Hand-over after visits to two technical colleges and a sign engraver.

They want a desktop CNC router engraver for wood, plastics, circuit board, brass and aluminium. Their large mills are too coarse for small work and always booked. We expect to sell 800 a year.

**Work.** The cutter must cover 270 x 360 mm, with 70 mm of vertical travel. Blocks up to 70 mm high and 15 kg must fit beneath whatever passes over them, held by the users' own M6 bolts and clamps. Cutting forces reach 100 N. Finished edges should be within 0.1 mm of size; a first cut may be rougher. The cutter must return to a position within 0.05 mm and move at 3 m/min between cuts.

**Cutters.** They own ER11 collets (ISO 15488) and cutters with 3.175 mm shanks. These need at least 20,000 rpm, and 1.2 kW for wood. Runs last four hours. Nothing may blow air over the work, because circuit board dust is harmful.

**Place.** A dusty workshop bench. The machine may take 600 mm of width and 720 mm of depth, moving parts included, cables not. Two people carry it: 40 kg at most.

**Control box.** Ours, and it stays as it is: a three-phase inverter, 220 V, up to 400 Hz and 6 A; three stepper drivers, 24 V and 2.8 A a phase; 12 V switch inputs; a switched mains outlet; the emergency stop. Touchable metal must be bonded to its earth as EN 60204-1 asks.

**Service.** The colleges keep machines for ten years and want worn bearings and seals replaced, not whole assemblies.

**Cost and making.** Works cost, without the control box, should stay under 1,400 euros. We are a machining shop. There is no money for moulds or casting dies, and four fitters give us eight hours of assembly a machine, so nothing can be scraped or shimmed to fit.

**Design reasoning**

**What has to move**

Either the table moves under a fixed bridge, or a gantry moves over a fixed bed. A table for 360 mm of work that travels 360 mm sweeps 720 mm, which is the whole depth allowed, with nothing left for end walls or a motor. So the gantry moves. Its cross plate passes under the bed and joins two uprights, which carry the X axis; the Z axis hangs in front.

The uprights stand 406 mm apart. The carriage is 103 mm wide over its screw heads and travels 301, which makes 404. Lengthwise there are 490 mm between the end plates: 80 for a ball bush, 402 of travel and 4 for each buffer.

The spindle hangs well ahead of the X shafts. With straight uprights the cutter would range from 61 mm in front of the bed to only 341 mm along it. I sweep the uprights 60 mm rearward, and the range becomes -1 to 401.

**Guides, and what the price does to them**

Profile rails on milled seats would be much stiffer. They need long, flat, accurate seats and a beam strong enough to carry them, and 1,400 euros has to cover three axes and a spindle. I choose hardened round shafts held only at their ends: 20 mm for X and Y, 13 mm for Z. Their sockets are bored in the same set-up as the bearing seats, or as the dowel holes that place a bearing's bridge, so nothing needs shimming.

The price of this is bending. With the tip down at the bed, a 100 N push fore and aft loads the lower X shaft with 100 x 220/106 = 208 N and the upper one with 108 N the other way. Over a 406 mm span, with the ends free to tilt, one shaft gives 406³/(48 x 206,000 x 7,854) = 0.00086 mm/N. At the tip that adds up to about 0.47 mm. Shafts of 16 mm would give 2.4 times as much. On these shafts alone a finishing cut of 10 N gives 0.05 mm, so finishing has to be light.

**Drives**

A trapezoidal screw would push hard enough, but its nut needs play to run and gains more as it wears, which works against 0.05 mm. I take ball screws, 16 x 5, one to an axis. At 4 m/min they turn at 800 rpm. If a 1.2 N m stepper keeps a third of its torque there, thrust is 2π x 0.4 x 0.9/0.005 = 450 N, against 100 N of cutting.

Each screw is held at one end by a matched angular contact pair with 200 N of preload. Both rows stay loaded up to 560 N, above the rated thrust. The other end floats in a 6000 bearing. The Y screw runs on the centre line under the bed, where chips reach it least.

**Bed and frame**

A solid steel bed of 360 x 520 x 15 would weigh 22 kg, over half the limit. Six extruded 6063 planks weigh about 4 kg, and their slots take the users' M6 hexagons. One narrow die makes all 4,800 planks a year; a second makes the gantry's rear beam. The planks are bolted from below to ledgers on the end plates, and the Y drive passes underneath.

A plank alone, with a second moment of area of about 12,800 mm⁴ and 450 mm clear, sags 0.21 mm under 100 N at its middle. Work clamped across three planks shares that.

End plates, uprights, cross plate and carriage blocks are milled from 6061: at 800 a year, and without casting dies, plate on a mill is the sensible route. Side members and chain trays are stock angle, sawn and drilled in jigs. Covers are laser-cut 5052, and one is folded.

**A spindle that can be opened**

A bought spindle would tie ten years of spares to its supplier, so we build ours around standard bearings and O-rings. The inverter's 400 Hz with two poles gives 24,000 rpm. At 0.6 N m that is 0.6 x 2π x 400 = 1.5 kW, less a few per cent of slip. A caged induction rotor needs no magnets and no sensor.

A fan would blow over the work, so the spindle is cooled by water. It winds through five ring channels, 3.5 mm deep, between a stainless jacket and a sleeve; two rubber baffles part the way down from the way up. At 3 l/min even 400 W of loss would warm it by only 2 K. Pump and tank stand apart, with the pump on the box's switched outlet; they have to be bought as well, and count towards the 1,400 euros.

The nose carries two 7002 bearings back to back and unscrews on M52 x 1. The rotor, 25.4 mm in a 26 mm bore, then comes out downward with its 22 mm tail bearings. The sleeve slides off for new O-rings. Laminations are stamped: 229 to a stack, some 183,000 a year for each of stator and rotor, which justifies a die.

The 65 mm sleeve sits in a split clamp, 56 mm long, so the spindle can be shifted to suit the cutter.

**Bought parts and lines**

Stepper motors, ball screws, bushes, bearings, couplings, collet, nut, switches, plugs and drag chains are bought. Two chains carry the lines to the carriage. Earth leads run from the box to base, gantry and carriage, on screw seats kept bare when the parts are anodised.

**Putting it together**

The base comes first: front plate, Y screw, shafts and blocks, rear plate, side members. Then the cross plate and right upright, the X shafts with their saddle, the beam and the left upright. Dowels set the bearing bridges on their screws' axes and the carriage plates on the saddle. The Y nut's housing can shift sideways and is tightened with the nut run up to the rear bearing, so the screw aligns it. The Z axis is built on its bottom plate and lifted on. Bed, spindle, chains and the lines through them follow.

**Check against the brief**

- Area and vertical travel: met. The switches leave 300 x 401 x 81 mm.
- Work 70 mm high: met. The carriage clears the bed by 83 mm. With Z at the top the collet nut is 92 mm up, so a cutter standing out 20 mm leaves 72.
- Work of 15 kg: met. Spread over three planks at mid-bed it sags them 0.1 mm. On one alone its 147 N cause 10 N/mm², against a yield of about 170.
- M6 clamps and ER11 collets: met, with the clamps' bolts tightened to 4 N m at most, because the slots' lips are only 3 mm thick.
- Cutting at 100 N: met for thrust, with 450 N, less 90 on Z for its friction brake.
- Edges within 0.1 mm: to be tested. It is missed at 100 N, and possible only with finishing cuts of about 10 N.
- Return within 0.05 mm: to be tested. The ball nuts' order must first set a limit to their play.
- 3 m/min: met by calculation, at 4.
- 20,000 rpm: met, at 24,000 less slip. 1.2 kW and four-hour runs: to be tested. Four hours at 400 W put 5.8 MJ into the water, so the tank's size or a cooler has to be worked out first.
- No air over the work: met, as no piece has a fan. How the harmful dust is collected has to be settled with the hood.
- Dusty bench: not shown. Ball bushes and nuts have seals or wipers, but the floating 6000 bearings are ordered open. They must be changed for sealed ones, and the guides tried in dust.
- Footprint: met without the hood, 512 mm wide and 648 deep over the full travel. The hood has 88 mm more in width and 72 in depth.
- Mass: met without the hood, at an estimated 29 kg without box and pump. The hood is lifted off and carried by itself.
- Control box ratings: met, with 5.8 A for the spindle and 2.8 A a phase.
- Earth bonding: to be tested on each machine.
- Replaceable bearings and seals: met for the spindle, the guides and the screws' supports. It is missed for the ball nuts, each changed with its screw, and for the steppers, changed whole; the colleges have yet to be asked whether that will do.
- Works cost: not costed. That must be done before release, with pump, tank, hood and brake included. Eight hours of assembly: to be tested.

Some weak spots remain. Guarding is missed: nothing covers the cutter, so users need eye protection and must keep their hands away. A clear hood with an interlocked sliding door must enclose the whole machine within the 600 x 720 mm allowed, and lift off for carrying. How an open door or a missing hood stops cutter and axes through the unchanged control box has to be worked out, and the hood adds to the works cost. A crash at full thrust can overload the ball bushes. Larger bushes, or couplings that slip sooner, have to be designed in before release. Holding Z without power is missed too: its 52 N turn the screw with 0.04 N m, and it may sink if shaken. A friction brake on a second shaft end of its motor must always drag with 0.08 N m, which takes 90 N of the thrust. At 800 rpm that makes 6.7 W of heat, so its lining, its spring and its hold on the motor have to be worked out, and tried for wear. The spindle's cable bends at about 5.4 diameters in the chains, tighter than the usual 7.5, so cables and hoses are wear parts. The spindle's cable carries 220 V, so it is ordered for continuous flexing at a radius of 35 mm, and must be replaced at an interval set from its maker's rated life. The passages through the jacket's ribs pass only a 3.2 mm ball, so the water must be kept clean.

The model that follows has neither the hood nor the friction brake yet, nor the sealed floating bearings and the remedy against a crash, and can't be released without them. The cable's interval can be set later, but before the first delivery.

design.py (build123d, millimetres) builds the pieces and their assembly, and ends with product, the parts list, where each made piece names the folder of its shop programs. Its other words: bodies: what moves as one, the first standing still; joins: how the copies of a body hold; joints: a tree, each at 0 in the pose drawn; stops: copies that meet at the end of a range; loops: pins that close a linkage; couples: gears, screws, belts and cables; followers: pushed along until they touch; order: each copy with the way it comes from, and how far; show: about six seconds of the product at work; comes_out: pulls right out; carries: the load of its use; yearly: how many are made in a year; spec: the ratings, loads, sizes and flows of such a product; drives: what moves each axis; tools: tool points with their payload; unit: two parts of one bought reducer or screw; harnesses: wires and cables with their ends, holds and runs, cut to length; tolerances: datums, sizes and fits that matter, by piece. Part 1 of 6:

FILE: design.py
"""Desktop CNC router, 3040 class: moving gantry, three ball-screw axes, water-cooled ER11 spindle."""

from math import acos, atan2, cos, degrees, hypot, radians, sin, sqrt, tan

from build123d import *

# x = 0 is the middle of the bed, y = 0 the front face, z = 0 the bench.
RIGHT, LEFT, REAR, FRONT, UP, DOWN = (1, 0, 0), (-1, 0, 0), (0, 1, 0), (0, -1, 0), (0, 0, 1), (0, 0, -1)

# Base and bed
BASE_W, BASE_L = 400, 520
PLATE_T, END_H = 15, 80  # end plates, cross plate and uprights are of one thickness
FOOT_D, FOOT_SOLE_D, FOOT_H, FOOT_STUD_L, FOOT_X = 30, 23, 18, 12, 175
ANGLE_W, ANGLE_T, SIDE_X = 40, 2, 205  # side members and chain trays
SIDE_SCREW_X = 195
TRAY_SCREW_YS, TRAY_SCREW_Z = (100, 260, 420), 50
LIP_W, LIP_SCREW_X = 20, 191
PLANK_PITCH, PLANK_T, PLANKS, SLOT_PITCH = 60, 15, 6, 30
PLANK_SEAM = 0.3  # takes up the scatter of the extrusion's width; the seam over the Y screw is pushed shut as the bed is bolted down
SLOT_THROAT, SLOT_W, SLOT_LIP, SLOT_WALL, SLOT_DEPTH = 6.3, 10.5, 3, 8.3, 10.5  # for M6 hexagons, ISO 4017 and 4032, tightened to 4 N m
EDGE_SLOT_LIP, EDGE_SLOT_W, EDGE_SLOT_DEPTH = 2, 9.5, 7
DIE_R = 0.4  # the corners of extruded sections
LEDGER_L, LEDGER_W, LEDGER_H, LEDGER_SINK = 380, 20, 16, 9
LEDGER_SCREW_XS = (-180, -60, 60, 180)
END_Z = FOOT_H + ANGLE_T
DECK_Z = END_Z + END_H
BED_Z = DECK_Z + PLANK_T
PLANK_W = PLANK_PITCH - PLANK_SEAM

# Y axis
GANTRY_Y, Y_TRAVEL = 435, 402  # the middle of the cross plate
Y_SHAFT_D, Y_SHAFT_X, Y_SHAFT_Z, Y_SCREW_Z = 20, 170, 46.5, 55
SOCKET = 5  # depth of the shafts' seats
Y_BUSH_D, Y_BUSH_L, Y_BUSH_SPAN, Y_BUSH_ROOT, BUSH_GROOVE = 32, 80, 61, 30.5, 1.6  # LM20LUU
BLOCK_W, BLOCK_Z, BLOCK_SCREW_PITCH = 48, 27, 38
CROSS_W, CROSS_Z, CROSS_SCREW_YS = 80, 68, (-30, -10, 10, 30)
HOUSING_W, HOUSING_H, HOUSING_SCREW_PITCH, HOUSING_SINK = 51, 41, (41, 16), 3
CROSS_GROOVE_W = 52  # the housing floats in it, and is tightened with the nut run up to the rear bearing
Y_DOG_Z = 41
BLOCK_L, CROSS_GROOVE = Y_BUSH_SPAN - 2 * BUSH_GROOVE, Y_SCREW_Z + HOUSING_H / 2 - CROSS_Z

# Gantry
SPAN = 406  # between the uprights
UPRIGHT_W, UPRIGHT_Z, UPRIGHT_TOP = 90, 60, 367
SWEEP, LOW_KNEE_Z, HIGH_KNEE_Z, KNEE_LEDGE = 60, 118, 206, 3
FRONT_CHAMFER, REAR_CHAMFER = 8, 12
UPRIGHT_GROOVE, UPRIGHT_GROOVE_W = 2, PLATE_T + 0.1  # locates the cross plate
BEAM_T, BEAM_WEB, BEAM_CHANNEL = 10, 3, 70
BEAM_SCREW_ZS, BEAM_WIRE_X, BEAM_WIRE_Z, BEAM_WIRE_D = (215, 233, 318, 345), -195, 262, 6
COVER_Y, COVER_T, COVER_Z, COVER_H, COVER_SCREW_PITCH = 481, 2, 210, 139, 110
CLEAT_W, CLEAT_L, CLEAT_SCREW_PITCH = 8, 24, 14
ROOF_Y, ROOF_SCREW_Y = 485, 492
UPRIGHT_X = SPAN / 2 + PLATE_T
UPRIGHT_REAR = GANTRY_Y + SWEEP + UPRIGHT_W / 2
ROOF_W = UPRIGHT_REAR - REAR_CHAMFER - ROOF_Y + 1

# X axis
HEAD_X, X_TRAVEL = 113, 301
X_SCREW_Y, X_SCREW_Z = 508, 275
X_SHAFT_D, X_SHAFT_ZS = 20, (229, 335)
X_BUSH_D, X_BUSH_L, SADDLE_L = Y_BUSH_D, Y_BUSH_L, BLOCK_L  # LM20LUU between circlips, as on Y
SADDLE_T, SADDLE_GAP, SADDLE_GAP_R, SADDLE_NUT_X = 40, 55, 3, 20
SADDLE_SCREW_PITCH, SADDLE_GRIP, SADDLE_DOWEL = (46, 29), 5, (13, 14.5)
NIPPLE_ROOM, GUN_HOLE_D = 10, 22  # the X nut is greased through the right upright, at the end of its travel
GUN_PLUG_D, GUN_PLUG_HEAD, GUN_PLUG_L, GUN_PLUG_RIB, GUN_PLUG_WALL = 25, 4, 13, 1.2, 1.6  # keeps chips out of the hole
X_DOG_Z = 295

# Carriage, Z axis and clamp
CARRIAGE_W, CARRIAGE_D, CARRIAGE_Z, CARRIAGE_TOP = 97, 58, 198, 368
TOP_T, BOTTOM_T = 12, 10
TONGUE_W, TONGUE_T = 82, 9  # reaches under the top cover
BACK_T, BACK_GROOVE_W, BACK_GROOVE_DEPTH, BACK_SCREW_X = 8, 30, 4.5, 31
BACK_POCKET_W, BACK_POCKET_H, BACK_POCKET_DEPTH, BACK_POCKET_R = 45, 123, 2.5, 5.5  # takes the Z switches and their wires
SHEET_T, SIDE_COVER_SCREW_Y = 1.5, 455
Z_SCREW_Y, Z_TRAVEL = 449, 82
Z_SHAFT_D, Z_SHAFT_X = 13, 34
Z_FOOT, Z_HEAD, Z_END_ROOM = 4, 9, 0.5  # how far the shafts enter the bottom and the top plate; a set screw takes the play out of each head
Z_REGISTER = 2  # for the upper fixed bearing
Z_BUSH_D, Z_BUSH_L, Z_BUSH_SPAN, Z_BUSH_ROOT, Z_BUSH_GROOVE = 23, 61, 46, 22, 1.3  # LM13LUU
SLIDE_W, SLIDE_H, SLIDE_Z, SLIDE_FRONT = 95, 56, 251, 418
SLIDE_REAR, SLIDE_RIB_W, SLIDE_RIB_H = 463, 36, 5
SLIDE_POCKET_W, SLIDE_POCKET_REACH, SLIDE_POCKET_R, SLIDE_POCKET_H, SLIDE_RECESS_H = 41.5, 38, 6.5, 14, 9  # the Z nut is greased from below
KEY_W, KEY_H, KEY_PLAY, KEYWAY_H = 30, 2, 0.1, 2.5  # squares the clamp to the slide
Z_DOG_X, Z_WIRE_HOLE, Z_WIRE_D = -23, (-12, 19.5), 5
CLAMP_W, CLAMP_GAP, CLAMP_EAR, CLAMP_NOSE, CLAMP_FACET = 98, 2, 21, 38, 30
CAP_SCREW_PITCH = (80, 36)  # tightened crosswise to 4 N m and no more: 3 N/mm2 on the sleeve, which holds 3 kN
CLAMP_SCREW_PITCH, CLAMP_GRIP = (52, 30), 10
SPACER_W, SPACER_H = 56, 36
SPACER_WINDOW = 32  # for the coupling's key
SPACER_DOWEL_X = 23.5

# Drives: NEMA 23 motors, ball screws 16 x 5 with DIN 69051 nuts
MOTOR_W, MOTOR_L, MOTOR_PITCH, MOTOR_PILOT = 56.4, 56, 47.14, 38.1
MOTOR_FLANGE, MOTOR_FRONT, MOTOR_REAR, MOTOR_CHAMFER = 5, 12, 10, 4
MOTOR_NOTCH, MOTOR_NOTCH_R, MOTOR_EDGE_R = 9.4, 4.8, 2.5
MOTOR_SHAFT_D, MOTOR_SHAFT_L, MOTOR_LEAD_Z, MOTOR_LEAD_L = 8, 21, -51, 4
PILOT_BORE, PILOT_DEPTH = 38.2, 3  # NEMA 23 mount
TIE_W, TIE_T, TIE_FROM_FLANGE = 4.8, 1.3, 34
SCREW_D, LEAD = 16, 5
JOURNAL_D, FLOAT_D, KNOB_END_D = 12, 10, 6
JOURNAL_PLAY = 0.01  # g5: the screw slips through its fixed bearings by hand, and the lock nut, at 8 N m, clamps their inner rings
FLOAT_END_L, Z_DRIVE_END = 26, 36
NUT_D, NUT_BODY_L, NUT_FLANGE_D, NUT_FLANGE_T, NUT_FLATS, NUT_CIRCLE, NUT_PORT_ANGLE = 28, 32, 48, 10, 40, 38, -22.5
NIPPLE_Z, NIPPLE_THREAD_L, NIPPLE_KNEE = -5.5, 5.5, 8  # DIN 71412 C, M6
FIXED_D, FIXED_W, FIXED_LIP_D = 24, 6, 20  # bearing 7901
FLOAT_OD, FLOAT_W = 26, 8  # bearing 6000
RING_D, RING_L, LOCK_NUT_L, LOCK_NUT_ROOM = 16, 4, 8, 26  # the spacer holds the lock nut 1 clear of the plate
RING_RIM_D, RING_RIM_L = 19.4, 3  # its rim runs close in the plate's lip and keeps chips off the bearing's seal
RETAINER_D, RETAINER_T, RETAINER_CIRCLE = 40, 3, 32
NIP = 0.4  # retainers, cup and nose cover stop short of their seats and clamp the outer rings, their screws at 0.4 N m
BRIDGE_W, BRIDGE_H, BRIDGE_L, BRIDGE_WEB, BRIDGE_GAP, BRIDGE_R, BRIDGE_SCREW_PITCH, BRIDGE_SINK = 50, 36, 34, 10, 29, 1, 40, 6
BRIDGE_DOWEL = (20, 12)
COUPLING_D, COUPLING_L, COUPLING_HUB, COUPLING_ROOM = 25, 30, 10, 28
COUPLING_SCREW_R, KEY_SLOT_W, LOCK_SCREW_Z = 8.5, 4, 5  # a key reaches the X coupling through the beam, the Z lock nut along a slot in the top plate
COUPLING_GAP, Z_COUPLING_GAP = 7, 2.5  # from the motor's face
KNOB_D, KNOB_L, KNOB_HUB_D, KNOB_HUB_L, KNOB_SCREW_Z = 26, 10, 18, 2.5, 5.5
BUFFER_D, BUFFER_GRIP = 34, 0.5
SWITCH_L, SWITCH_H, SWITCH_T, SWITCH_PITCH = 19.8, 10.2, 6.4, 9.5
SWITCH_SLOT_W, SWITCH_SET = 2.5, 3  # each switch is set in its slots to open 0.4 before the buffer; the axes home at 10 mm/s
NUT_GROOVE_W, NUT_GROOVE_L, NUT_GROOVE_DEPTH = 4.1, 5, 2.5  # sinks the Z switches' nuts and keeps them from turning
TAG_X, TAG_Y, TAG_END, TAG_T = 8, -7.5, -9.3, 0.5  # where the wires are soldered
LEVER_HINGE, LEVER_L, LEVER_LIFT = (-8.6, 7.6, 3.2), 16, 12.5
DOG_D, DOG_L, DOG_SEAT = 3, 12, 5
DOG_ALONG, DOG_ABOVE = 6, 10.1  # where a dog stands over its switch at the end of travel
LOCK_NUT_Z = 2 * FIXED_W + RING_L  # from the screw's shoulder
THREAD_END = LOCK_NUT_Z + LOCK_NUT_L + 0.5
CUP_H = 2 * FIXED_W - Z_REGISTER + RETAINER_T
FLOOR_Z, CEILING_Z = CARRIAGE_Z + BOTTOM_T, CARRIAGE_TOP - TOP_T
CARRIAGE_REAR, SADDLE_GAP_Z = Z_SCREW_Y + CARRIAGE_D / 2, X_SCREW_Z - FLOOR_Z - SADDLE_GAP / 2
Z_SHOULDER = CEILING_Z + Z_REGISTER - 2 * FIXED_W
Z_SHAFT_L, SLIDE_SEAT_H = CEILING_Z - FLOOR_Z + Z_FOOT + Z_HEAD, Z_BUSH_SPAN - 2 * Z_BUSH_GROOVE
X_THREAD_L, Y_THREAD_L, Z_THREAD_L = SPAN - BRIDGE_L, BASE_L - 2 * PLATE_T - BRIDGE_L, Z_SHOULDER - FLOOR_Z
X_SHAFT_L, Y_SHAFT_L = SPAN + 2 * SOCKET, BASE_L - 2 * (PLATE_T - SOCKET)
X_BUFFER_L = (SPAN - X_BUSH_L - X_TRAVEL) / 2
Y_BUFFER_L = (BASE_L - 2 * PLATE_T - Y_BUSH_L - Y_TRAVEL) / 2
Z_BUFFER_L = (CEILING_Z - FLOOR_Z - Z_BUSH_L - Z_TRAVEL) / 2
X_RANGE = [s * X_TRAVEL / 2 - HEAD_X for s in (-1, 1)]
Y_RANGE = [(BASE_L + s * Y_TRAVEL) / 2 - GANTRY_Y for s in (-1, 1)]
Z_RANGE = [(FLOOR_Z + CEILING_Z + s * Z_TRAVEL) / 2 - SLIDE_Z for s in (-1, 1)]

# Spindle; heights are counted from the housing's lower end
SPINDLE_Y, SPINDLE_Z = 375, 172
SPINDLE_D, SPINDLE_L, NOSE_H, CAP_H = 65, 195, 16, 21
JACKET_D, WATER_D, WATER_ZS, SEAL_ZS, SEAL_ROOT, SEAL_GROOVE = 61, 54, (45, 162), (39, 168), 58, 2.7
SLEEVE_MOUTH, SLEEVE_LEAD_L = 63.2, 2.5  # leads O-rings and baffles in
SLEEVE_LIP_D, SLEEVE_LIP_T = 55, 2  # the sleeve slides on cold, over silicone grease, and the nose clamps this lip to the jacket
CHANNELS, RIB_W = 5, 3  # the ribs between the ring channels bear the sleeve against the clamp
BAFFLE_W, BAFFLE_H, BAFFLE_GROOVE, BAFFLE_SINK, BAFFLE_LAP = 4.5, 4.5, 6, 0.5, 2.5  # squeezed 11%, it fills 85% of its groove, and its corners shut the round ends
NOSE_PILOT_D, NOSE_THREAD_D, NOSE_PILOT_Z, NOSE_TOP, NOSE_LIP_D = 54, 52, 22, 32, 27  # M52 x 1
NOSE_BORE, NOSE_OD, NOSE_W, NOSE_BEARING_Z = 15, 32, 9, 2  # bearing 7002
TAIL_BORE, TAIL_OD, TAIL_W, TAIL_BEARING_Z, WAVE_H = 10, 22, 6, 153, 1.2  # bearing 7900, which passes through the stator
SEAL_GAP = 0.15  # the seals of these four bearings keep their grease in without rubbing
WAVE_D, WAVE_BORE, WAVE_T = 21.6, 17.8, 0.3  # 2.06 high when free, 35 N/mm
TAIL_RING_D, TAIL_RING_L = 14, 4  # the abutment of the inner rings: the rotor must pass over the shoulder
TAIL_THREAD_D, TAIL_NUT_L, TAIL_FLATS, TAIL_FLATS_L = 8, 5, 12, 2  # M8 x 0.75
TAIL_ROOM_D, TAIL_ROOM = 17, 5  # round the tail nut; the jacket is shut there, between shaft and leads
STATOR_RING_D, STATOR_RING_BORE, STACK_PLAY = 49.8, 47, 0.5  # stator ring and tail spacer keep the hot stacks from creeping off their shoulders
NOSE_COVER_D, NOSE_COVER_T, NOSE_COVER_CIRCLE, COLLAR_D = 50, 3, 41, 20
STATOR_D, STATOR_BORE, STACK_Z, STACK_L, STATOR_SLOTS = 50, 26, 55, 80, 12
TOOTH_W, TOOTH_TIP_R, YOKE_R, SLOT_CORNER, SLOT_MOUTH = 3, 14, 19.7, 1, 1.6
LINER_T, LINER_OVER = 0.2, 2.5  # the insulation between winding and iron
WEDGE_T, WEDGE_R, WEDGE_LAP = 0.25, 0.6, 2.5  # a U whose legs lap the liner's: the way from wire to iron is as long as at the slot's ends
STACK_LEAD, STACK_LEAD_L = 0.3, 0.8  # lead-in of both stacks
COIL_D, COIL_BORE, COIL_GAP, COIL_END, COIL_ROOM = 45, 29.3, 3, 12, 48
COIL_END_BORE = 33.6  # the end turns are pressed outward, clear of the wedges' way in
COIL_TURNS, COIL_WIRE, SPINDLE_VOLTS, SPINDLE_AMPS, SPINDLE_HZ = 32, 0.71, 220, 5.8, 400
ROTOR_D, ROTOR_BORE = 25.4, 12
ROTOR_BARS, BAR_D, BAR_CIRCLE = 15, 2.5, 21.2  # straight bars, in a number that doesn't cog with 12 slots and two poles
BAR_HOLE, BAR_LEAD = 2.6, 0.3  # the bars slip through stack and end rings by hand, and the silver solder runs into the rings' gaps
SHAFT_NOSE_D, SHAFT_FLATS = 14, 12
LOCK_PITCH, LOCK_Z, LOCK_FLATS, LOCK_FLATS_L = 0.75, -7, 18, 3.5  # M15 x 0.75: the nut and the nose bearings come off over the collet's thread
ABUTMENT_D, ABUTMENT_TOP, SHAFT_SHOULDER_D = 19, 45, 13.5  # behind the nose bearings, and under the rotor
MOUTH_Z, ER_MOUTH, ER_ANGLE, ER_DEPTH, ER_THREAD_D, ER_THREAD_L = -30, 11, 8, 24, 14, 10  # ER11, ISO 15488, M14 x 0.75
COLLET_D, COLLET_L, COLLET_CONE, COLLET_GROOVE, COLLET_ROOT, COLLET_GAUGE, COLLET_BORE = 11.5, 18, 2.5, 2, 9.5, 6.3, 3.175  # ER11
ER_NUT_D, ER_NUT_L, ER_NUT_FLATS = 19, 13, 17
PORT_R, PORT_ANGLES, PORT_D, PORT_Z, PORT_THREAD = 24, (158, 202), 4, 159, 8  # M8 x 1
CAP_CIRCLE = 52
CAP_SINK, CAP_THREAD_L = 5.5, 5.5  # the tapped holes end above the baffles' grooves, which are wet
CAP_ROOM_D, CAP_ROOM_X, CAP_ROOM_H, LEAD_HOLE_R, EARTH_SCREW_R = 34, 4, 12, 17, 15.5  # the leads' room lies off centre, away from the ports
DRAIN_X, DRAIN_W, DRAIN_DEPTH = -16, 2, 1.5  # leads the water of a leaking port outside before it reaches that room
HOSE_D, HOSE_BORE, FITTING_H = 8, 5, 20
WATER_BAR = 1.6  # drives 3 l/min: 1 in the hoses, 0.4 in the ports, 0.2 in the jacket
SOCKET_D, SOCKET_H, PLUG_Z = 20, 20, 8  # aviation connector, M20 x 1
PORT_DEPTH, PORT_SEAL_D, PORT_SEAL_DEPTH, CROSS_PORT_D, LEAD_HOLE_D, SPANNER_HOLE_D = 7, 8, 1.15, 3.8, 5, 3.2
RELIEF_W, RELIEF_OVER, UNDERCUT_W, UNDERCUT = 2, 0.3, 1.5, 0.4  # run-outs of the threads and of the grinding wheel
LABYRINTH_BORE, LABYRINTH_D, LABYRINTH_ZS = COLLAR_D + 0.4, COLLAR_D + 3.4, (-1.5, 0)
CAGE_RING_D, CAGE_RING_BORE, CAGE_RING_H, BAR_OVER = ROTOR_D, 15, 6, 0.5  # the bars stand out of the rings, so that their length sets no gap
ER_PITCH, ER_TAPER_L, ER_RELIEF_D, ER_RELIEF_W, FLATS_Z, FLATS_L = 0.75, 12.5, 12.8, 1.5, -13, 7
COLLET_SLIT, COLLET_WEBS, COLLET_SLIT_ANGLES = 0.4, (2.5, 2), (22.5, 67.5)
LIP_BORE, LIP_OFFSET, LIP_LEAD = COLLET_D - 0.2, 0.6, 0.2  # the collet springs past the nut's lip and stays behind it
LIP_ZS = COLLET_CONE + 0.65, COLLET_CONE + COLLET_GROOVE - 0.55  # still free when the collet has closed by 0.5
JACKET_Z, CAP_Z = NOSE_H + SLEEVE_LIP_T, SPINDLE_L - CAP_H
NOSE_PILOT, NOSE_RELIEF_D, JACKET_FREE_D = NOSE_PILOT_D - 0.02, NOSE_THREAD_D - 2, JACKET_D - 0.6
STATOR_FIT, ROTOR_SEAT = STATOR_D + 0.05, ROTOR_BORE + 0.03  # shrunk
JACKET_LAND, TAIL_SLIDE_D = JACKET_D - 0.02, TAIL_OD + 0.01  # sliding fits
RIB_D = JACKET_D - 0.06  # the stator's shrink fit swells the ribs by 0.01 to 0.035, which leaves the sleeve 0.025 of play or more
CHANNEL_W = (WATER_ZS[1] - WATER_ZS[0] + RIB_W) / CHANNELS - RIB_W
CHANNEL_ZS = [WATER_ZS[0] + k * (CHANNEL_W + RIB_W) for k in range(CHANNELS)]
RIB_ZS = [z - RIB_W / 2 for z in CHANNEL_ZS[1:]]
BAFFLE_FLOOR, BAFFLE_TOP, LONG_BAFFLE_Z, SHORT_BAFFLE_Z = WATER_D / 2 - BAFFLE_SINK, WATER_ZS[1] + BAFFLE_LAP, WATER_ZS[0] - BAFFLE_LAP, WATER_ZS[0] + CHANNEL_W
BAFFLE_SIDES = [(-1, LONG_BAFFLE_Z, RIB_ZS[::2]), (1, SHORT_BAFFLE_Z, RIB_ZS[1::2])]  # side, the baffle's foot, and the ribs that are cut through beside it
TAIL_SHOULDER, LINER_L, BAR_L = TAIL_BEARING_Z - TAIL_RING_L, STACK_L + 2 * LINER_OVER, STACK_L + 2 * (CAGE_RING_H + BAR_OVER)
STACK_TOP, NOSE_BEARING_TOP, TAIL_BEARING_TOP = STACK_Z + STACK_L, NOSE_BEARING_Z + 2 * NOSE_W, TAIL_BEARING_Z + 2 * TAIL_W
SPRING_TOP, LOCK_THREAD_TOP, ER_THREAD_TOP = TAIL_BEARING_TOP + WAVE_H, NOSE_BEARING_Z - 1.5, MOUTH_Z + ER_THREAD_L
TAIL_SEAT_TOP, TAIL_END = TAIL_BEARING_TOP - 0.5, TAIL_BEARING_TOP + TAIL_NUT_L
JACKET_THREAD_ZS, NOSE_THREAD_ZS = (NOSE_PILOT_Z + 1, NOSE_TOP + 1), (NOSE_PILOT_Z + RELIEF_W, NOSE_TOP)
SHAFT_SEATS = [(NOSE_BORE, LOCK_THREAD_TOP + RELIEF_W, NOSE_BEARING_TOP - UNDERCUT_W), (ROTOR_SEAT, STACK_Z + UNDERCUT_W, STACK_TOP), (TAIL_BORE, TAIL_SHOULDER + UNDERCUT_W, TAIL_SEAT_TOP)]
SHAFT_UNDERCUTS = [(NOSE_BORE - UNDERCUT, NOSE_BEARING_TOP - UNDERCUT_W), (ROTOR_BORE - UNDERCUT, STACK_Z), (TAIL_BORE - UNDERCUT, TAIL_SHOULDER)]  # at each seat's shoulder
ER_THROAT = ER_MOUTH - 2 * ER_TAPER_L * tan(radians(ER_ANGLE))
COLLET_FACE_D, COLLET_ROOM = COLLET_D - 2 * COLLET_CONE * tan(radians(30)), COLLET_D + 2 * LIP_OFFSET + 0.2

# Drag chains, 18 x 25 inside
LINK_P, LINK_W, LINK_H, LINK_INNER_W, LINK_INNER_H = 33, 36, 23, 25, 18
LINK_BEND, END_SWIVEL = 47, 6  # a link stops at straight; the moving end swivels back a little
CHAIN_RISE, END_HOLE_X, END_HOLE_PITCH, FIXED_END_HOLES = 86, 16, 12, (-25, -11)
NUT_TRAP = 1.2  # sinks the moving ends' nuts below the hoses
Y_CHAIN_X, Y_CHAIN_FIXED, Y_CHAIN_MOVING, Y_LINKS = -237, 427, 406, 16
Y_CHAIN_ARCH = [0, 0, 0, 0, 0, 0, 11, 57, 100, 140, 165, 178, 184, 185, 185, 185]  # the links' headings
X_CHAIN_Y, X_CHAIN_FIXED, X_CHAIN_MOVING, X_LINKS = 565, -9, 90, 9
BRACKET_T, BRACKET_R = 3, 1.5  # the Y chain's bracket
CARRIER_L, CARRIER_W, CARRIER_H, CARRIER_SCREW_PITCH = 44, 37, 20, 28
EARTH_X, EARTH_Y, EAR_W, TERMINAL_T = -262, 444, 12, 0.8
BASE_EARTHS, HEAD_EARTH = [(-65, 50), (-186, 33)], (8, 21)  # the lead from the control box and the one to the gantry have a screw each
BARREL_Z, BARREL_D, BARREL_BORE = 1.8, 3.4, 1.8  # of the ring terminals
ARM_X, ARM_W, ARM_Y, ARM_SCREW_YS = -38.5, 20, 455, (462, 474)  # the X chain's bracket
ARM_T, RISER_H, RISER_L = 6, 3, 23
X_TRAY_L, X_TRAY_SCREW_XS, X_TRAY_SCREW_Z = 310, (-135, 0, 135), 320
CARRIER_Z = END_Z + CHAIN_RISE
ARM_Z = CARRIAGE_TOP + RISER_H
X_TRAY_Z = ARM_Z + ARM_T - CHAIN_RISE

# Wiring: the spindle's lines (its cable and two hoses), the gantry's loom and the base's loom
POWER_D, MOTOR_CABLE_D, LIMIT_CABLE_D = 7, 5.7, 4.7
BOOT_D = 9  # the shrunk sleeve on the spindle's cable, from the plug's clamp to the wrap
PLUG_Y = 535  # the plugs lie behind the base
SUPPLY_X, COUPLER_XS, LEAD_PLUG_XS, LIMIT_PLUG_XS, EARTH_LUG_X = 160, (184, 201), (113, 58, 134), (77, 39, 94), 25
LEAD_PLUG_D, LEAD_PLUG_L, LIMIT_PLUG_D, LIMIT_PLUG_L, COUPLER_D, COUPLER_L = 19, 39, 15, 34, 15, 38  # GX16, GX12 and push-in unions
POWER_PLUG_D, POWER_PLUG_L = 23.5, 45
SOCKET_PIN_CIRCLE, SOCKET_CUP_Z = 11, -11  # where the winding's leads are soldered
SUPPLY_D, SUPPLY_L, SUPPLY_THREAD_D, SUPPLY_SHROUD_D, SUPPLY_MOUTH, SUPPLY_BACK = 28, 62, 24, 18, 15, 25  # the plug for the inverter's outlet, RD24
SUPPLY_PIN_D, SUPPLY_PIN_L, SUPPLY_PIN_CIRCLE, EARTH_PIN_LEAD = 2, 10, 11, 3  # its earth pin makes first and breaks last
LINES_W, LINES_H, LOOM_Z = 14, 17, 4  # the spindle's lines as a tie gathers them, and a loom's middle over what it is tied to
TIE_HOLE_D, X_TIE_X, X_MOUNT_X, Y_TIE_Y, Y_MOUNT_Y = 6, -148, -116, 510, 475  # ties on each tray take the pull off the chain
TIE_BAR_H = 1.5  # bars and tongue of the chains' moving ends carry the lines over the nuts
LOOM_LIFT, LINES_LIFT = 12, 15  # the angles at which the loom and the spindle's lines rise out of the X chain
TONGUE_TIE_X = 42  # the tie behind the Y chain's moving end goes round that end's tongue
MOUNT_L, MOUNT_W, MOUNT_H, MOUNT_FLOOR, MOUNT_ROOF = 15, 14, 7, 2, 1.3
EDGE_MOUNT_DROP, EDGE_MOUNT_TURN = 16, 10  # under the left upright's knee
UPRIGHT_MOUNT, BEAM_MOUNT, BASE_MOUNT = (465, 119), (-178, 232), (-120, 64)  # on its outer face, behind the beam, behind the rear plate
GROMMET_D, GROMMET_BORE, GROMMET_FLANGE = 9, 3, 1.5
GLAND_X, GLAND_Z, GLAND_THREAD, GLAND_PITCH, GLAND_THREAD_L, GLAND_FLATS, GLAND_H = -189, 60, 12, 1.5, 7, 15, 21  # for the Y switches' cable
CLIP_W, CLIP_T, CLIP_ROOM = 10, 0.8, 3  # keeps the switches' wires out of the travel
CLIP_FROM_SWITCH, CLIP_COUNTS, X_ENTRY_CLIP, Z_ENTRY_CLIP = (-9.7, 22), (4, 5, 2), (-181, 268), 14
WIRE_LIFT, WIRE_PASS, WIRE_TURN, LINK_PASS = 0.9, -13.6, -15, -12  # the wires' way round a switch: off its middle plane, beside it, beyond its tags
LINK_TAIL, FAR_TAIL = 31, 61  # from a row's last clip to the switch's nearer tag, and round it to the farther one
LINES_LANE = (LINK_INNER_W - LINES_W) / 2 - TIE_T  # off the chains' middle, away from the frame; the loom has the other side
LOOM_LANE, LINK_WALL, CLIP_H = (LINES_W + TIE_T) / 2, (LINK_H - LINK_INNER_H) / 2, CLIP_ROOM + 2 * CLIP_T
TIE_BARS = [(10, -LOOM_LANE, 2 * LINES_LANE - TIE_T), (28.5, LINES_LANE, LINES_W)]  # place and width: the loom's, and that of the spindle's lines

# Where the fitter leads the lines. On the bench the three bundles lie side by side, their spare length in one coil.
BENCH_RUN = [(-205, 640, 0), (-155, 677, 0), (-90, 688, 0), (-20, 668, 0), (15, 612, 0), (-3, 561, 0),
             (-52, 541, 0), (-101, 561, 4), (-119, 610, 16), (-90, 670, 20), (-30, 708, 12), (45, 720, 0)]
BENCH_LANES = [(0, 9, 0.1), (16, 8, 0.15), (29, 9, 0.15)]  # inward, height, and the slope at which it climbs over the coil: the spindle's lines, the gantry's loom, the base's loom
BENCH_FANS = [((130, 694, 9), (4, -3, 0)), ((92, 668, 10), (4, -8, -1)), ((56, 650, 13), (2, -6, -1))]
LOOP_RUN = [(36, 567, 397), (28, 540, 430), (30, 480, 495)]  # over the Z axis
LOOP_FORK, BOOT_END = ((78, 390, 473), (7, -4, -6)), ((109, 377, 439), (4, -2, -9))  # place and heading, as are the inline plug pairs
MOTOR_PAIRS = [((-233, 487, 226), (-1, 0, 8)), ((-52, 535, 76), (5, 1, 0)), ((59, 499, 452), (3, -5, 5))]
LIMIT_PAIRS = {"X": ((-195, 545, 226), UP), "Z": ((103, 499, 403), (0, -4, -1))}

# Fasteners, by thread
PITCH = {2: 0.4, 3: 0.5, 4: 0.7, 5: 0.8, 6: 1, 8: 1.25}
CORE = {2: 1.6, 3: 2.5, 4: 3.3, 5: 4.2, 6: 5, 8: 6.8}
CLEAR = {2: 2.4, 3: 3.4, 4: 4.5, 5: 5.5, 6: 6.6, 8: 9}
COUNTERBORE = {3: 6, 4: 8, 5: 10, 6: 11}
SINK = {3: 3.5, 4: 4.5, 5: 6, 6: 6.5}
CAP_HEAD = {2: (3.8, 1.5), 3: (5.5, 2.5), 4: (7, 3), 5: (8.5, 4), 6: (10, 5), 8: (13, 6)}  # diameter, key
SMALL_KEY = {3: 2, 4: 2.5, 5: 3}
HEX_NUT = {2: (4, 1.6), 3: (5.5, 2.4), 4: (7, 3.2), 6: (10, 5.2)}  # flats, height
WASHER_D, WASHER_BORE, WASHER_T = 9, 4.3, 0.8  # ISO 7089 M4
LOCK_WASHER_D, LOCK_WASHER_T = {3: 6.2, 4: 7.6}, {3: 0.8, 4: 0.9}  # DIN 127 B
DOWEL_D, DOWEL_L, DOWEL_DRILL, DOWEL_SLIP = 4, 12, 3.8, 4.05  # ISO 2338 m6: half is pressed into one piece, half slips into the other

SIDES = (-1, 1)
ON = (Align.CENTER, Align.CENTER, Align.MIN)
UNDER = (Align.CENTER, Align.CENTER, Align.MAX)
FLIP = Rot(180, 0, 0)


def frame(origin, x_dir, z_dir):
    return Plane(origin, x_dir, z_dir).location


def facing(way, points):
    """Places on a face that looks that way."""
    return [Plane(p, z_dir=way).location for p in points]


def grid(a, b):
    return [(i * a / 2, j * b / 2) for i in SIDES for j in SIDES]


def around(place, circle, start=45):
    """Four places on a bolt circle."""
    return [place * Rot(0, 0, start + 90 * k) * Pos(circle / 2, 0, 0) for k in range(4)]


def sunk(places, depth):
    return [p * Pos(0, 0, -depth) for p in places]


def behind(places, depth):
    """The far ends of through holes, looking the other way."""
    return [p * FLIP for p in sunk(places, depth)]


def on_washers(places):
    """Where an M4 screw's head lies on a plain washer and a lock washer."""
    return sunk(places, -WASHER_T - LOCK_WASHER_T[4])


def on(piece_at, places):
    """Places in the coordinates of the piece that stands at piece_at."""
    return [piece_at.inverse() * p for p in places]


def headings(rough, reach):
    """Each link's heading in a chain whose moving pin lies reach ahead of the fixed one: two links in the bend take up the difference."""
    k = sum(a < 90 for a in rough) - 1
    others = [radians(a) for a in rough[:k] + rough[k + 2:]]
    run, rise = reach - LINK_P * sum(map(cos, others)), CHAIN_RISE - LINK_P * sum(map(sin, others))
    slope, knee = degrees(atan2(rise, run)), degrees(acos(hypot(run, rise) / (2 * LINK_P)))
    return rough[:k] + [slope - knee, slope + knee] + rough[k + 2:]


def rolled(links, reach):
    """Rough headings of two straight runs with a bend of four pitches between them."""
    flat = (links + reach / LINK_P) / 2 - 2
    turned = [min(max(k - flat, 0), 4) ** 2 / 2 + 4 * max(k - flat - 4, 0) for k in range(links + 1)]
    return [45 * (b - a) for a, b in zip(turned, turned[1:])]


def chain(start, angles):
    """The place of each link, and last that of the moving end."""
    places, pin = [], Vector()
    for a in [*angles, 180]:
        places.append(start * Pos(pin) * Rot(0, -a, 0))
        pin += Vector(cos(radians(a)), 0, sin(radians(a))) * LINK_P
    return places


# Where the pieces stand
ENDS = [Pos(), Pos(0, BASE_L, 0) * Rot(0, 0, 180)]  # what the front has, the rear has too
FRONT_PLATE_AT, REAR_PLATE_AT = [e * Pos(0, 0, END_Z) for e in ENDS]
LEDGERS_AT = [e * Pos(0, PLATE_T + LEDGER_W / 2, DECK_Z - LEDGER_H) for e in ENDS]
PLANK_XS = [(k - (PLANKS - 1) / 2) * PLANK_PITCH for k in range(PLANKS)]
LEFT_MEMBER_AT, RIGHT_MEMBER_AT = [e * Pos(-SIDE_X, BASE_L / 2, FOOT_H) for e in ENDS]
LIPS_AT = [e * Pos(-BASE_W / 2, BASE_L / 2, DECK_Z) for e in ENDS]
Y_TRAY_AT = LEFT_MEMBER_AT * Rot(0, 0, 180)
BLOCKS_AT = [Pos(s * Y_SHAFT_X, GANTRY_Y, Y_SHAFT_Z) for s in SIDES]
CROSS_AT = Pos(0, GANTRY_Y, CROSS_Z)
HOUSING_AT = Pos(0, GANTRY_Y - CROSS_W / 2 + NUT_BODY_L / 2, Y_SCREW_Z)
LEFT_UPRIGHT_AT, RIGHT_UPRIGHT_AT = [Pos(s * (SPAN + PLATE_T) / 2, GANTRY_Y, UPRIGHT_Z) for s in SIDES]
BEAM_AT = Pos(0, UPRIGHT_REAR, X_SCREW_Z)
COVER_AT = Pos(0, COVER_Y, COVER_Z + COVER_H / 2)
CLEATS_AT = [COVER_AT * Pos(x, COVER_T + CLEAT_W / 2, z) * Rot(0, 180 * (x > 0), 0) for x, z in grid(SPAN - CLEAT_W, COVER_SCREW_PITCH)]
ROOF_AT = Pos(0, ROOF_Y, UPRIGHT_TOP)
X_TRAY_AT = Pos(0, UPRIGHT_REAR, X_TRAY_Z - ANGLE_T) * Rot(0, 0, 90)
CARRIER_AT = Pos(-UPRIGHT_X, GANTRY_Y, CARRIER_Z)
SADDLE_AT = Pos(HEAD_X, X_SCREW_Y, FLOOR_Z)
TOP_AT, BOTTOM_AT, SPACER_AT, SLIDE_AT, CUP_AT = [Pos(HEAD_X, Z_SCREW_Y, z) for z in (CEILING_Z, CARRIAGE_Z, CARRIAGE_TOP, SLIDE_Z, CEILING_Z - CUP_H)]
BACK_AT = Pos(HEAD_X, CARRIAGE_REAR - BACK_T / 2, FLOOR_Z)
SIDE_COVERS_AT = [BOTTOM_AT * Pos(s * (CARRIAGE_W + SHEET_T) / 2, 0, 0) for s in SIDES]
RISER_AT, ARM_AT = [Pos(HEAD_X + ARM_X, ARM_Y, z) for z in (CARRIAGE_TOP, ARM_Z)]
CLAMP_AT = Pos(HEAD_X, SPINDLE_Y, SLIDE_Z)
SPINDLE_AT = Pos(HEAD_X, SPINDLE_Y, SPINDLE_Z)

# Drives in the order X, Y, Z: each screw's shoulder, looking along its thread
DRIVES = [frame((SPAN / 2, X_SCREW_Y, X_SCREW_Z), UP, LEFT), frame((0, PLATE_T, Y_SCREW_Z), RIGHT, REAR), frame((HEAD_X, Z_SCREW_Y, Z_SHOULDER), FRONT, DOWN)]
MOTORS = [frame((-UPRIGHT_X, X_SCREW_Y, X_SCREW_Z), REAR, RIGHT), frame((0, BASE_L, Y_SCREW_Z), DOWN, FRONT), SPACER_AT * frame((0, 0, SPACER_H), RIGHT, DOWN)]
NUTS = [frame((HEAD_X + SADDLE_NUT_X, X_SCREW_Y, X_SCREW_Z), UP, LEFT), HOUSING_AT * frame((0, NUT_BODY_L / 2, 0), RIGHT, FRONT),
        SLIDE_AT * frame((0, 0, SLIDE_POCKET_H - SLIDE_H / 2), FRONT, UP)]
FIXED_BEARINGS = [d * Pos(0, 0, -FIXED_W) * turn for d in DRIVES for turn in (FLIP, Pos())]  # back to back
FLOAT_BEARINGS = [d * Pos(0, 0, length) for d, length in zip(DRIVES, (X_THREAD_L, Y_THREAD_L, Z_THREAD_L))]
COUPLINGS = [*sunk(MOTORS[:2], -COUPLING_GAP), MOTORS[2] * Pos(0, 0, Z_COUPLING_GAP) * Rot(0, 0, -90)]
KNOBS = behind(DRIVES[:2], THREAD_END)
KNOB_SCREW = frame((KNOB_D / 2, 0, KNOB_SCREW_Z), UP, RIGHT)
GREASE_PORT = Rot(0, 0, NUT_PORT_ANGLE) * frame((NUT_FLANGE_D / 2, 0, NIPPLE_Z), UP, RIGHT)
NIPPLES = [nut * GREASE_PORT * Rot(0, 0, turn) for nut, turn in zip(NUTS, (180, 220, 180))]  # the Y nut is greased over the right side member
GUN_HOLE = DRIVES[0] * Rot(0, 0, NUT_PORT_ANGLE) * Pos(NUT_FLANGE_D / 2 + NIPPLE_KNEE, 0, 0)
Y_SHAFTS = facing(REAR, [(s * Y_SHAFT_X, PLATE_T, Y_SHAFT_Z) for s in SIDES])
X_SHAFTS = facing(LEFT, [(SPAN / 2, X_SCREW_Y, z) for z in X_SHAFT_ZS])
Z_SHAFTS = facing(UP, [(HEAD_X + s * Z_SHAFT_X, Z_SCREW_Y, FLOOR_Z) for s in SIDES])
X_BUSHES = facing(RIGHT, [(HEAD_X, X_SCREW_Y, z) for z in X_SHAFT_ZS])  # their middles
Z_BUSHES = sunk(Z_SHAFTS, FLOOR_Z - SLIDE_Z + Z_BUSH_L / 2)
X_CLIPS = [frame((HEAD_X + s * SADDLE_L / 2, X_SCREW_Y, z), (0, 0, -s), (s, 0, 0)) for s in SIDES for z in X_SHAFT_ZS]  # lugs to the front
Z_CLIPS = [SLIDE_AT * frame((side * Z_SHAFT_X, 0, s * SLIDE_SEAT_H / 2), (s, 0, 0), (0, 0, s)) for s in SIDES for side in SIDES]
DOGS = [*facing(REAR, [(HEAD_X, X_SCREW_Y + SADDLE_T / 2, X_DOG_Z)]), *facing(LEFT, [(-Y_SHAFT_X - BLOCK_W / 2, GANTRY_Y, Y_DOG_Z)]),
        *facing(REAR, [(HEAD_X + Z_DOG_X, SLIDE_REAR, SLIDE_Z)])]


def switch_pair(middle, along, travel, tip):
    """Two switches whose levers face each other across a travel."""
    places = []
    for s in SIDES:
        at = Vector(middle) + Vector(along) * s * (travel / 2 + DOG_ABOVE) - Vector(tip) * DOG_ALONG
        places.append(frame(at, tip, Vector(tip).cross(Vector(along) * -s)) * Pos(0, 0, -SWITCH_T / 2))
    return places


SWITCHES = [*switch_pair((0, UPRIGHT_REAR - BEAM_WEB - SWITCH_T / 2, X_DOG_Z), RIGHT, X_TRAVEL, UP),
            *switch_pair((ANGLE_T - SIDE_X + SWITCH_T / 2, BASE_L / 2, Y_DOG_Z), REAR, Y_TRAVEL, UP),
            *switch_pair((HEAD_X + Z_DOG_X, CARRIAGE_REAR - BACK_T + BACK_POCKET_DEPTH - SWITCH_T / 2, (FLOOR_Z + CEILING_Z) / 2), UP, Z_TRAVEL, RIGHT)]
X_REACH, Y_REACH = X_CHAIN_MOVING - X_CHAIN_FIXED, Y_CHAIN_FIXED - Y_CHAIN_MOVING
X_HEADINGS, Y_HEADINGS = headings(rolled(X_LINKS, X_REACH), X_REACH), headings(Y_CHAIN_ARCH, Y_REACH)
X_CHAIN = chain(Pos(X_CHAIN_FIXED, X_CHAIN_Y, X_TRAY_Z + LINK_H / 2), X_HEADINGS)
Y_CHAIN = chain(frame((Y_CHAIN_X, Y_CHAIN_FIXED, END_Z + LINK_H / 2), FRONT, UP), Y_HEADINGS)
X_TIE_AT, Y_TIE_AT = Pos(X_TIE_X, X_CHAIN_Y + LINES_LANE, X_TRAY_Z), frame((Y_CHAIN_X - LINES_LANE, Y_TIE_Y, END_Z), REAR, UP)
TIE_HOLE = Pos(0, -(LINES_W + TIE_T) / 2, 0)
END_LOOM_TIE_AT, END_TIE_AT = [X_CHAIN[-1] * Pos(x, y, LINK_INNER_H / 2 - TIE_BAR_H) * FLIP for x, y, _ in TIE_BARS]
TONGUE_TIE = Pos(TONGUE_TIE_X, -LINES_LANE, LINK_INNER_H / 2 - TIE_BAR_H) * FLIP
COUPLING_KEY = frame((COUPLING_GAP + COUPLING_L - COUPLING_HUB / 2 - UPRIGHT_X, UPRIGHT_REAR, X_SCREW_Z + COUPLING_SCREW_R), RIGHT, REAR)
Z_WIRE_AT = TOP_AT * Pos(*Z_WIRE_HOLE, 0)
GROMMET_AT = frame((BEAM_WIRE_X, UPRIGHT_REAR, BEAM_WIRE_Z), RIGHT, REAR)
GLAND_AT = frame((GLAND_X, BASE_L, GLAND_Z), UP, REAR)
SWEPT_EDGE = frame((-(SPAN + PLATE_T) / 2, UPRIGHT_REAR, HIGH_KNEE_Z), (0, SWEEP, HIGH_KNEE_Z - LOW_KNEE_Z), (0, HIGH_KNEE_Z - LOW_KNEE_Z, -SWEEP))
MOUNTS = {  # each looks along its bundle
    "edge": SWEPT_EDGE * Pos(-EDGE_MOUNT_DROP, 0, 0) * Rot(0, 0, EDGE_MOUNT_TURN),
    "upright": frame((-UPRIGHT_X, *UPRIGHT_MOUNT), FRONT, LEFT), "beam": frame((BEAM_MOUNT[0], UPRIGHT_REAR, BEAM_MOUNT[1]), UP, REAR),
    "x_tray": Pos(X_MOUNT_X, X_CHAIN_Y - LOOM_LANE, X_TRAY_Z), "y_tray": frame((Y_CHAIN_X + LOOM_LANE, Y_MOUNT_Y, END_Z), FRONT, UP),
    "rear": frame((BASE_MOUNT[0], BASE_L, BASE_MOUNT[1]), RIGHT, REAR)}


def clip_row(axis, off_wall):
    """Evenly spaced on the wall between an axis's switches, the hooks open upward on X and Y, sideways on Z."""
    a, b = [(place * Pos(*CLIP_FROM_SWITCH, SWITCH_T / 2)).position - Vector(off_wall) * SWITCH_T / 2 for place in SWITCHES[2 * axis:2 * axis + 2]]
    return [frame(a + (b - a) * k / (CLIP_COUNTS[axis] - 1), b - a, off_wall) for k in range(CLIP_COUNTS[axis])]


SWITCH_WALLS = (FRONT, RIGHT, FRONT)
WIRE_CLIPS = [*[clip for axis, off_wall in enumerate(SWITCH_WALLS) for clip in clip_row(axis, off_wall)],  # the last two take the pull of the X and Z plugs
              frame((X_ENTRY_CLIP[0], UPRIGHT_REAR - BEAM_WEB, X_ENTRY_CLIP[1]), RIGHT, FRONT), SPACER_AT * frame((-SPACER_WINDOW / 2, Z_WIRE_HOLE[1], Z_ENTRY_CLIP), DOWN, RIGHT)]
PORTS = [Rot(0, 0, a) * Pos(PORT_R, 0, SPINDLE_L) for a in PORT_ANGLES]

CROSS_PORTS = facing(RIGHT, [port.position for port in sunk(PORTS, SPINDLE_L - PORT_Z)])
SLOTS_AT = [Rot(0, 0, 360 * k / STATOR_SLOTS) * Pos(0, 0, STACK_Z - LINER_OVER) for k in range(STATOR_SLOTS)]
LEAD_HOLE_AT = SPINDLE_AT * Rot(0, 0, 45) * Pos(LEAD_HOLE_R, 0, 0)
SOCKET_CUPS = around(SPINDLE_AT * Pos(0, 0, SPINDLE_L + SOCKET_CUP_Z), SOCKET_PIN_CIRCLE, -45)
POWER_PLUG_AT = SPINDLE_AT * Pos(0, 0, SPINDLE_L + PLUG_Z)
SUPPLY_PLUG_AT, EARTH_LUG_AT = frame((SUPPLY_X, PLUG_Y, SUPPLY_D / 2), UP, REAR), Pos(EARTH_LUG_X, PLUG_Y, 0)
LEAD_PLUGS, LIMIT_PLUGS, HOSE_COUPLERS = [[frame((x, PLUG_Y, d / 2), RIGHT, REAR) for x in xs]
                                          for xs, d in ((LEAD_PLUG_XS, LEAD_PLUG_D), (LIMIT_PLUG_XS, LIMIT_PLUG_D), (COUPLER_XS, COUPLER_D))]

# Screws: the mouth of each hole, on the side of the head
FEET = [e * p for e in ENDS for p in facing(DOWN, [(s * FOOT_X, PLATE_T / 2, FOOT_H) for s in SIDES])]
SIDE_SCREWS = [e * p for e in ENDS for p in facing(DOWN, [(s * SIDE_SCREW_X, PLATE_T / 2, FOOT_H) for s in SIDES])]
LIP_SCREWS = [e * Pos(s * LIP_SCREW_X, PLATE_T / 2, DECK_Z + ANGLE_T) for e in ENDS for s in SIDES]
LEDGER_SCREWS = [e * p for e in ENDS for p in facing(FRONT, [(x, 0, DECK_Z - LEDGER_H / 2) for x in LEDGER_SCREW_XS])]
BED_SCREWS = [ledger * Pos(x, 0, 0) * FLIP for ledger in LEDGERS_AT for x in PLANK_XS]
Y_SHAFT_SCREWS = [e * p for e in ENDS for p in behind(Y_SHAFTS, PLATE_T)]
X_SHAFT_SCREWS = [*behind(X_SHAFTS, PLATE_T), *sunk(X_SHAFTS, -SPAN - PLATE_T)]
Z_SHAFT_SCREWS = behind(Z_SHAFTS, BOTTOM_T)
Y_TRAY_SCREWS = facing(LEFT, [(-SIDE_X - ANGLE_T, y, TRAY_SCREW_Z) for y in TRAY_SCREW_YS])
X_TRAY_SCREWS = facing(REAR, [(x, UPRIGHT_REAR + ANGLE_T, X_TRAY_SCREW_Z) for x in X_TRAY_SCREW_XS])
BLOCK_SCREWS = [CROSS_AT * Pos(s * Y_SHAFT_X + x, y, PLATE_T) for s in SIDES for x, y in grid(BLOCK_SCREW_PITCH, BLOCK_SCREW_PITCH)]
HOUSING_SCREWS = [HOUSING_AT * Pos(x, y, CROSS_Z + PLATE_T - Y_SCREW_Z) for x, y in grid(*HOUSING_SCREW_PITCH)]
UPRIGHT_SCREWS = [p for s in SIDES for p in facing((s, 0, 0), [(s * UPRIGHT_X, GANTRY_Y + y, CROSS_Z + PLATE_T / 2) for y in CROSS_SCREW_YS])]
BEAM_SCREWS = [p for s in SIDES for p in facing((s, 0, 0), [(s * UPRIGHT_X, UPRIGHT_REAR - BEAM_T / 2, z) for z in BEAM_SCREW_ZS])]
COVER_SCREWS = [c * p for c in CLEATS_AT for p in facing(FRONT, [(0, -CLEAT_W / 2 - COVER_T, 0)])]
CLEAT_SCREWS = [c * p for c in CLEATS_AT for p in facing(RIGHT, [(CLEAT_W / 2, 0, s * CLEAT_SCREW_PITCH / 2) for s in SIDES])]
ROOF_SCREWS = [Pos(s * (SPAN + PLATE_T) / 2, ROOF_SCREW_Y, UPRIGHT_TOP + COVER_T) for s in SIDES]
CARRIER_SCREWS = [CARRIER_AT * p for p in facing(LEFT, [(-BRACKET_T, s * CARRIER_SCREW_PITCH / 2, 6 - CARRIER_H) for s in SIDES])]
BASE_EARTH_SCREWS = [frame((x, BASE_L, z), UP, REAR) for x, z in BASE_EARTHS]
EARTH_SCREWS = [BASE_EARTH_SCREWS[0], Pos(EARTH_X, EARTH_Y, CARRIER_Z), TOP_AT * Pos(*HEAD_EARTH, TOP_T), BASE_EARTH_SCREWS[1]]  # base, gantry, carriage, base; their seats are masked in anodising
EARTH_TERMINALS = [[screw * Pos(0, 0, k * TERMINAL_T) * Rot(0, 0, turn) for k, turn in enumerate(turns)] for screw, turns in zip(EARTH_SCREWS, [(195,), (-32, 4), (65,), (180,)])]
SHORT_SCREWS = [*LIP_SCREWS, *SIDE_SCREWS, *Y_TRAY_SCREWS, *X_TRAY_SCREWS, *CARRIER_SCREWS,  # these stretch too little to stay tight unlocked
                *[stack[-1] * Pos(0, 0, TERMINAL_T) for stack in EARTH_TERMINALS]]
MOTOR_SCREWS = [m * Pos(x, y, -MOTOR_FLANGE) * FLIP for m in MOTORS for x, y in grid(MOTOR_PITCH, MOTOR_PITCH)]
NUT_SCREWS = [p for n in behind(NUTS, NUT_FLANGE_T) for p in around(n, NUT_CIRCLE)]
RETAINER_SCREWS = [p for d in sunk(DRIVES[:2], -RETAINER_T) for p in around(d, RETAINER_CIRCLE)]
BRIDGE_SCREWS = [b * Pos(s * BRIDGE_SCREW_PITCH / 2, 0, 0) * FLIP for b in FLOAT_BEARINGS[:2] for s in SIDES]
CUP_SCREWS = around(CUP_AT * FLIP, RETAINER_CIRCLE)
SADDLE_SCREWS = [p for way, z in ((DOWN, CARRIAGE_Z), (UP, CEILING_Z + TONGUE_T)) for p in facing(way, [(HEAD_X + x, X_SCREW_Y + y, z) for x, y in grid(*SADDLE_SCREW_PITCH)])]
SADDLE_THREADS = sunk(SADDLE_SCREWS[:4], BOTTOM_T) + sunk(SADDLE_SCREWS[4:], TONGUE_T)
BACK_SCREWS = [p for way, z in ((DOWN, CARRIAGE_Z), (UP, CARRIAGE_TOP)) for p in facing(way, [(HEAD_X + s * BACK_SCREW_X, CARRIAGE_REAR - BACK_T / 2, z) for s in SIDES])]
SIDE_COVER_SCREWS = [p for z in (CARRIAGE_Z + BOTTOM_T / 2, CARRIAGE_TOP - TOP_T / 2) for s in SIDES
                     for p in facing((s, 0, 0), [(HEAD_X + s * (CARRIAGE_W / 2 + SHEET_T), SIDE_COVER_SCREW_Y, z)])]
ARM_SCREWS = [Pos(HEAD_X + ARM_X, y, ARM_Z + ARM_T) for y in ARM_SCREW_YS]
SHAFT_SET_SCREWS = [TOP_AT * frame((s * CARRIAGE_W / 2, 0, Z_HEAD / 2), UP, (s, 0, 0)) for s in SIDES]
CLAMP_SCREWS = facing(FRONT, [(HEAD_X + x, SLIDE_FRONT - CLAMP_GRIP, SLIDE_Z + z) for x, z in grid(*CLAMP_SCREW_PITCH)])
CAP_SCREWS = [CLAMP_AT * p for p in facing(FRONT, [(x, -CLAMP_EAR, z) for x, z in grid(*CAP_SCREW_PITCH)])]
SWITCH_SCREWS = [p for switch, way in zip(SWITCHES, (FRONT, FRONT, RIGHT, RIGHT, FRONT, FRONT))
                 for p in sunk(facing(way, [(switch * Pos(s * SWITCH_PITCH / 2, 0, SWITCH_T / 2)).position for s in SIDES]), -SWITCH_T / 2)]
FIXED_END_SCREWS = [c[0] * Pos(x, 0, -LINK_INNER_H / 2) for c in (X_CHAIN, Y_CHAIN) for x in FIXED_END_HOLES]
MOVING_END_SCREWS = [c[-1] * Pos(END_HOLE_X, s * END_HOLE_PITCH / 2, LINK_H / 2 + t) for c, t in ((X_CHAIN, ARM_T), (Y_CHAIN, BRACKET_T)) for s in SIDES]
MOVING_END_NUTS = [c[-1] * Pos(END_HOLE_X, s * END_HOLE_PITCH / 2, LINK_INNER_H / 2 + NUT_TRAP) * FLIP for c in (X_CHAIN, Y_CHAIN) for s in SIDES]
END_GRIP = (LINK_H - LINK_INNER_H) / 2 + ANGLE_T
NOSE_SCREWS = around(Pos(0, 0, -NOSE_COVER_T) * FLIP, NOSE_COVER_CIRCLE)  # these three in the spindle's coordinates
SPINDLE_CAP_SCREWS = around(Pos(0, 0, SPINDLE_L), CAP_CIRCLE, 0)
SPINDLE_EARTH = Rot(0, 0, 315) * Pos(EARTH_SCREW_R, 0, CAP_Z)
SPINDLE_LUG_AT = SPINDLE_AT * SPINDLE_EARTH * Rot(0, 0, 40)

# Dowels: the middle of each, looking out of the piece that it is pressed into
BRIDGE_DOWELS = [b * Rot(0, 0, turn) * Pos(*BRIDGE_DOWEL, BRIDGE_L) for b in FLOAT_BEARINGS[:2] for turn in (0, 180)]
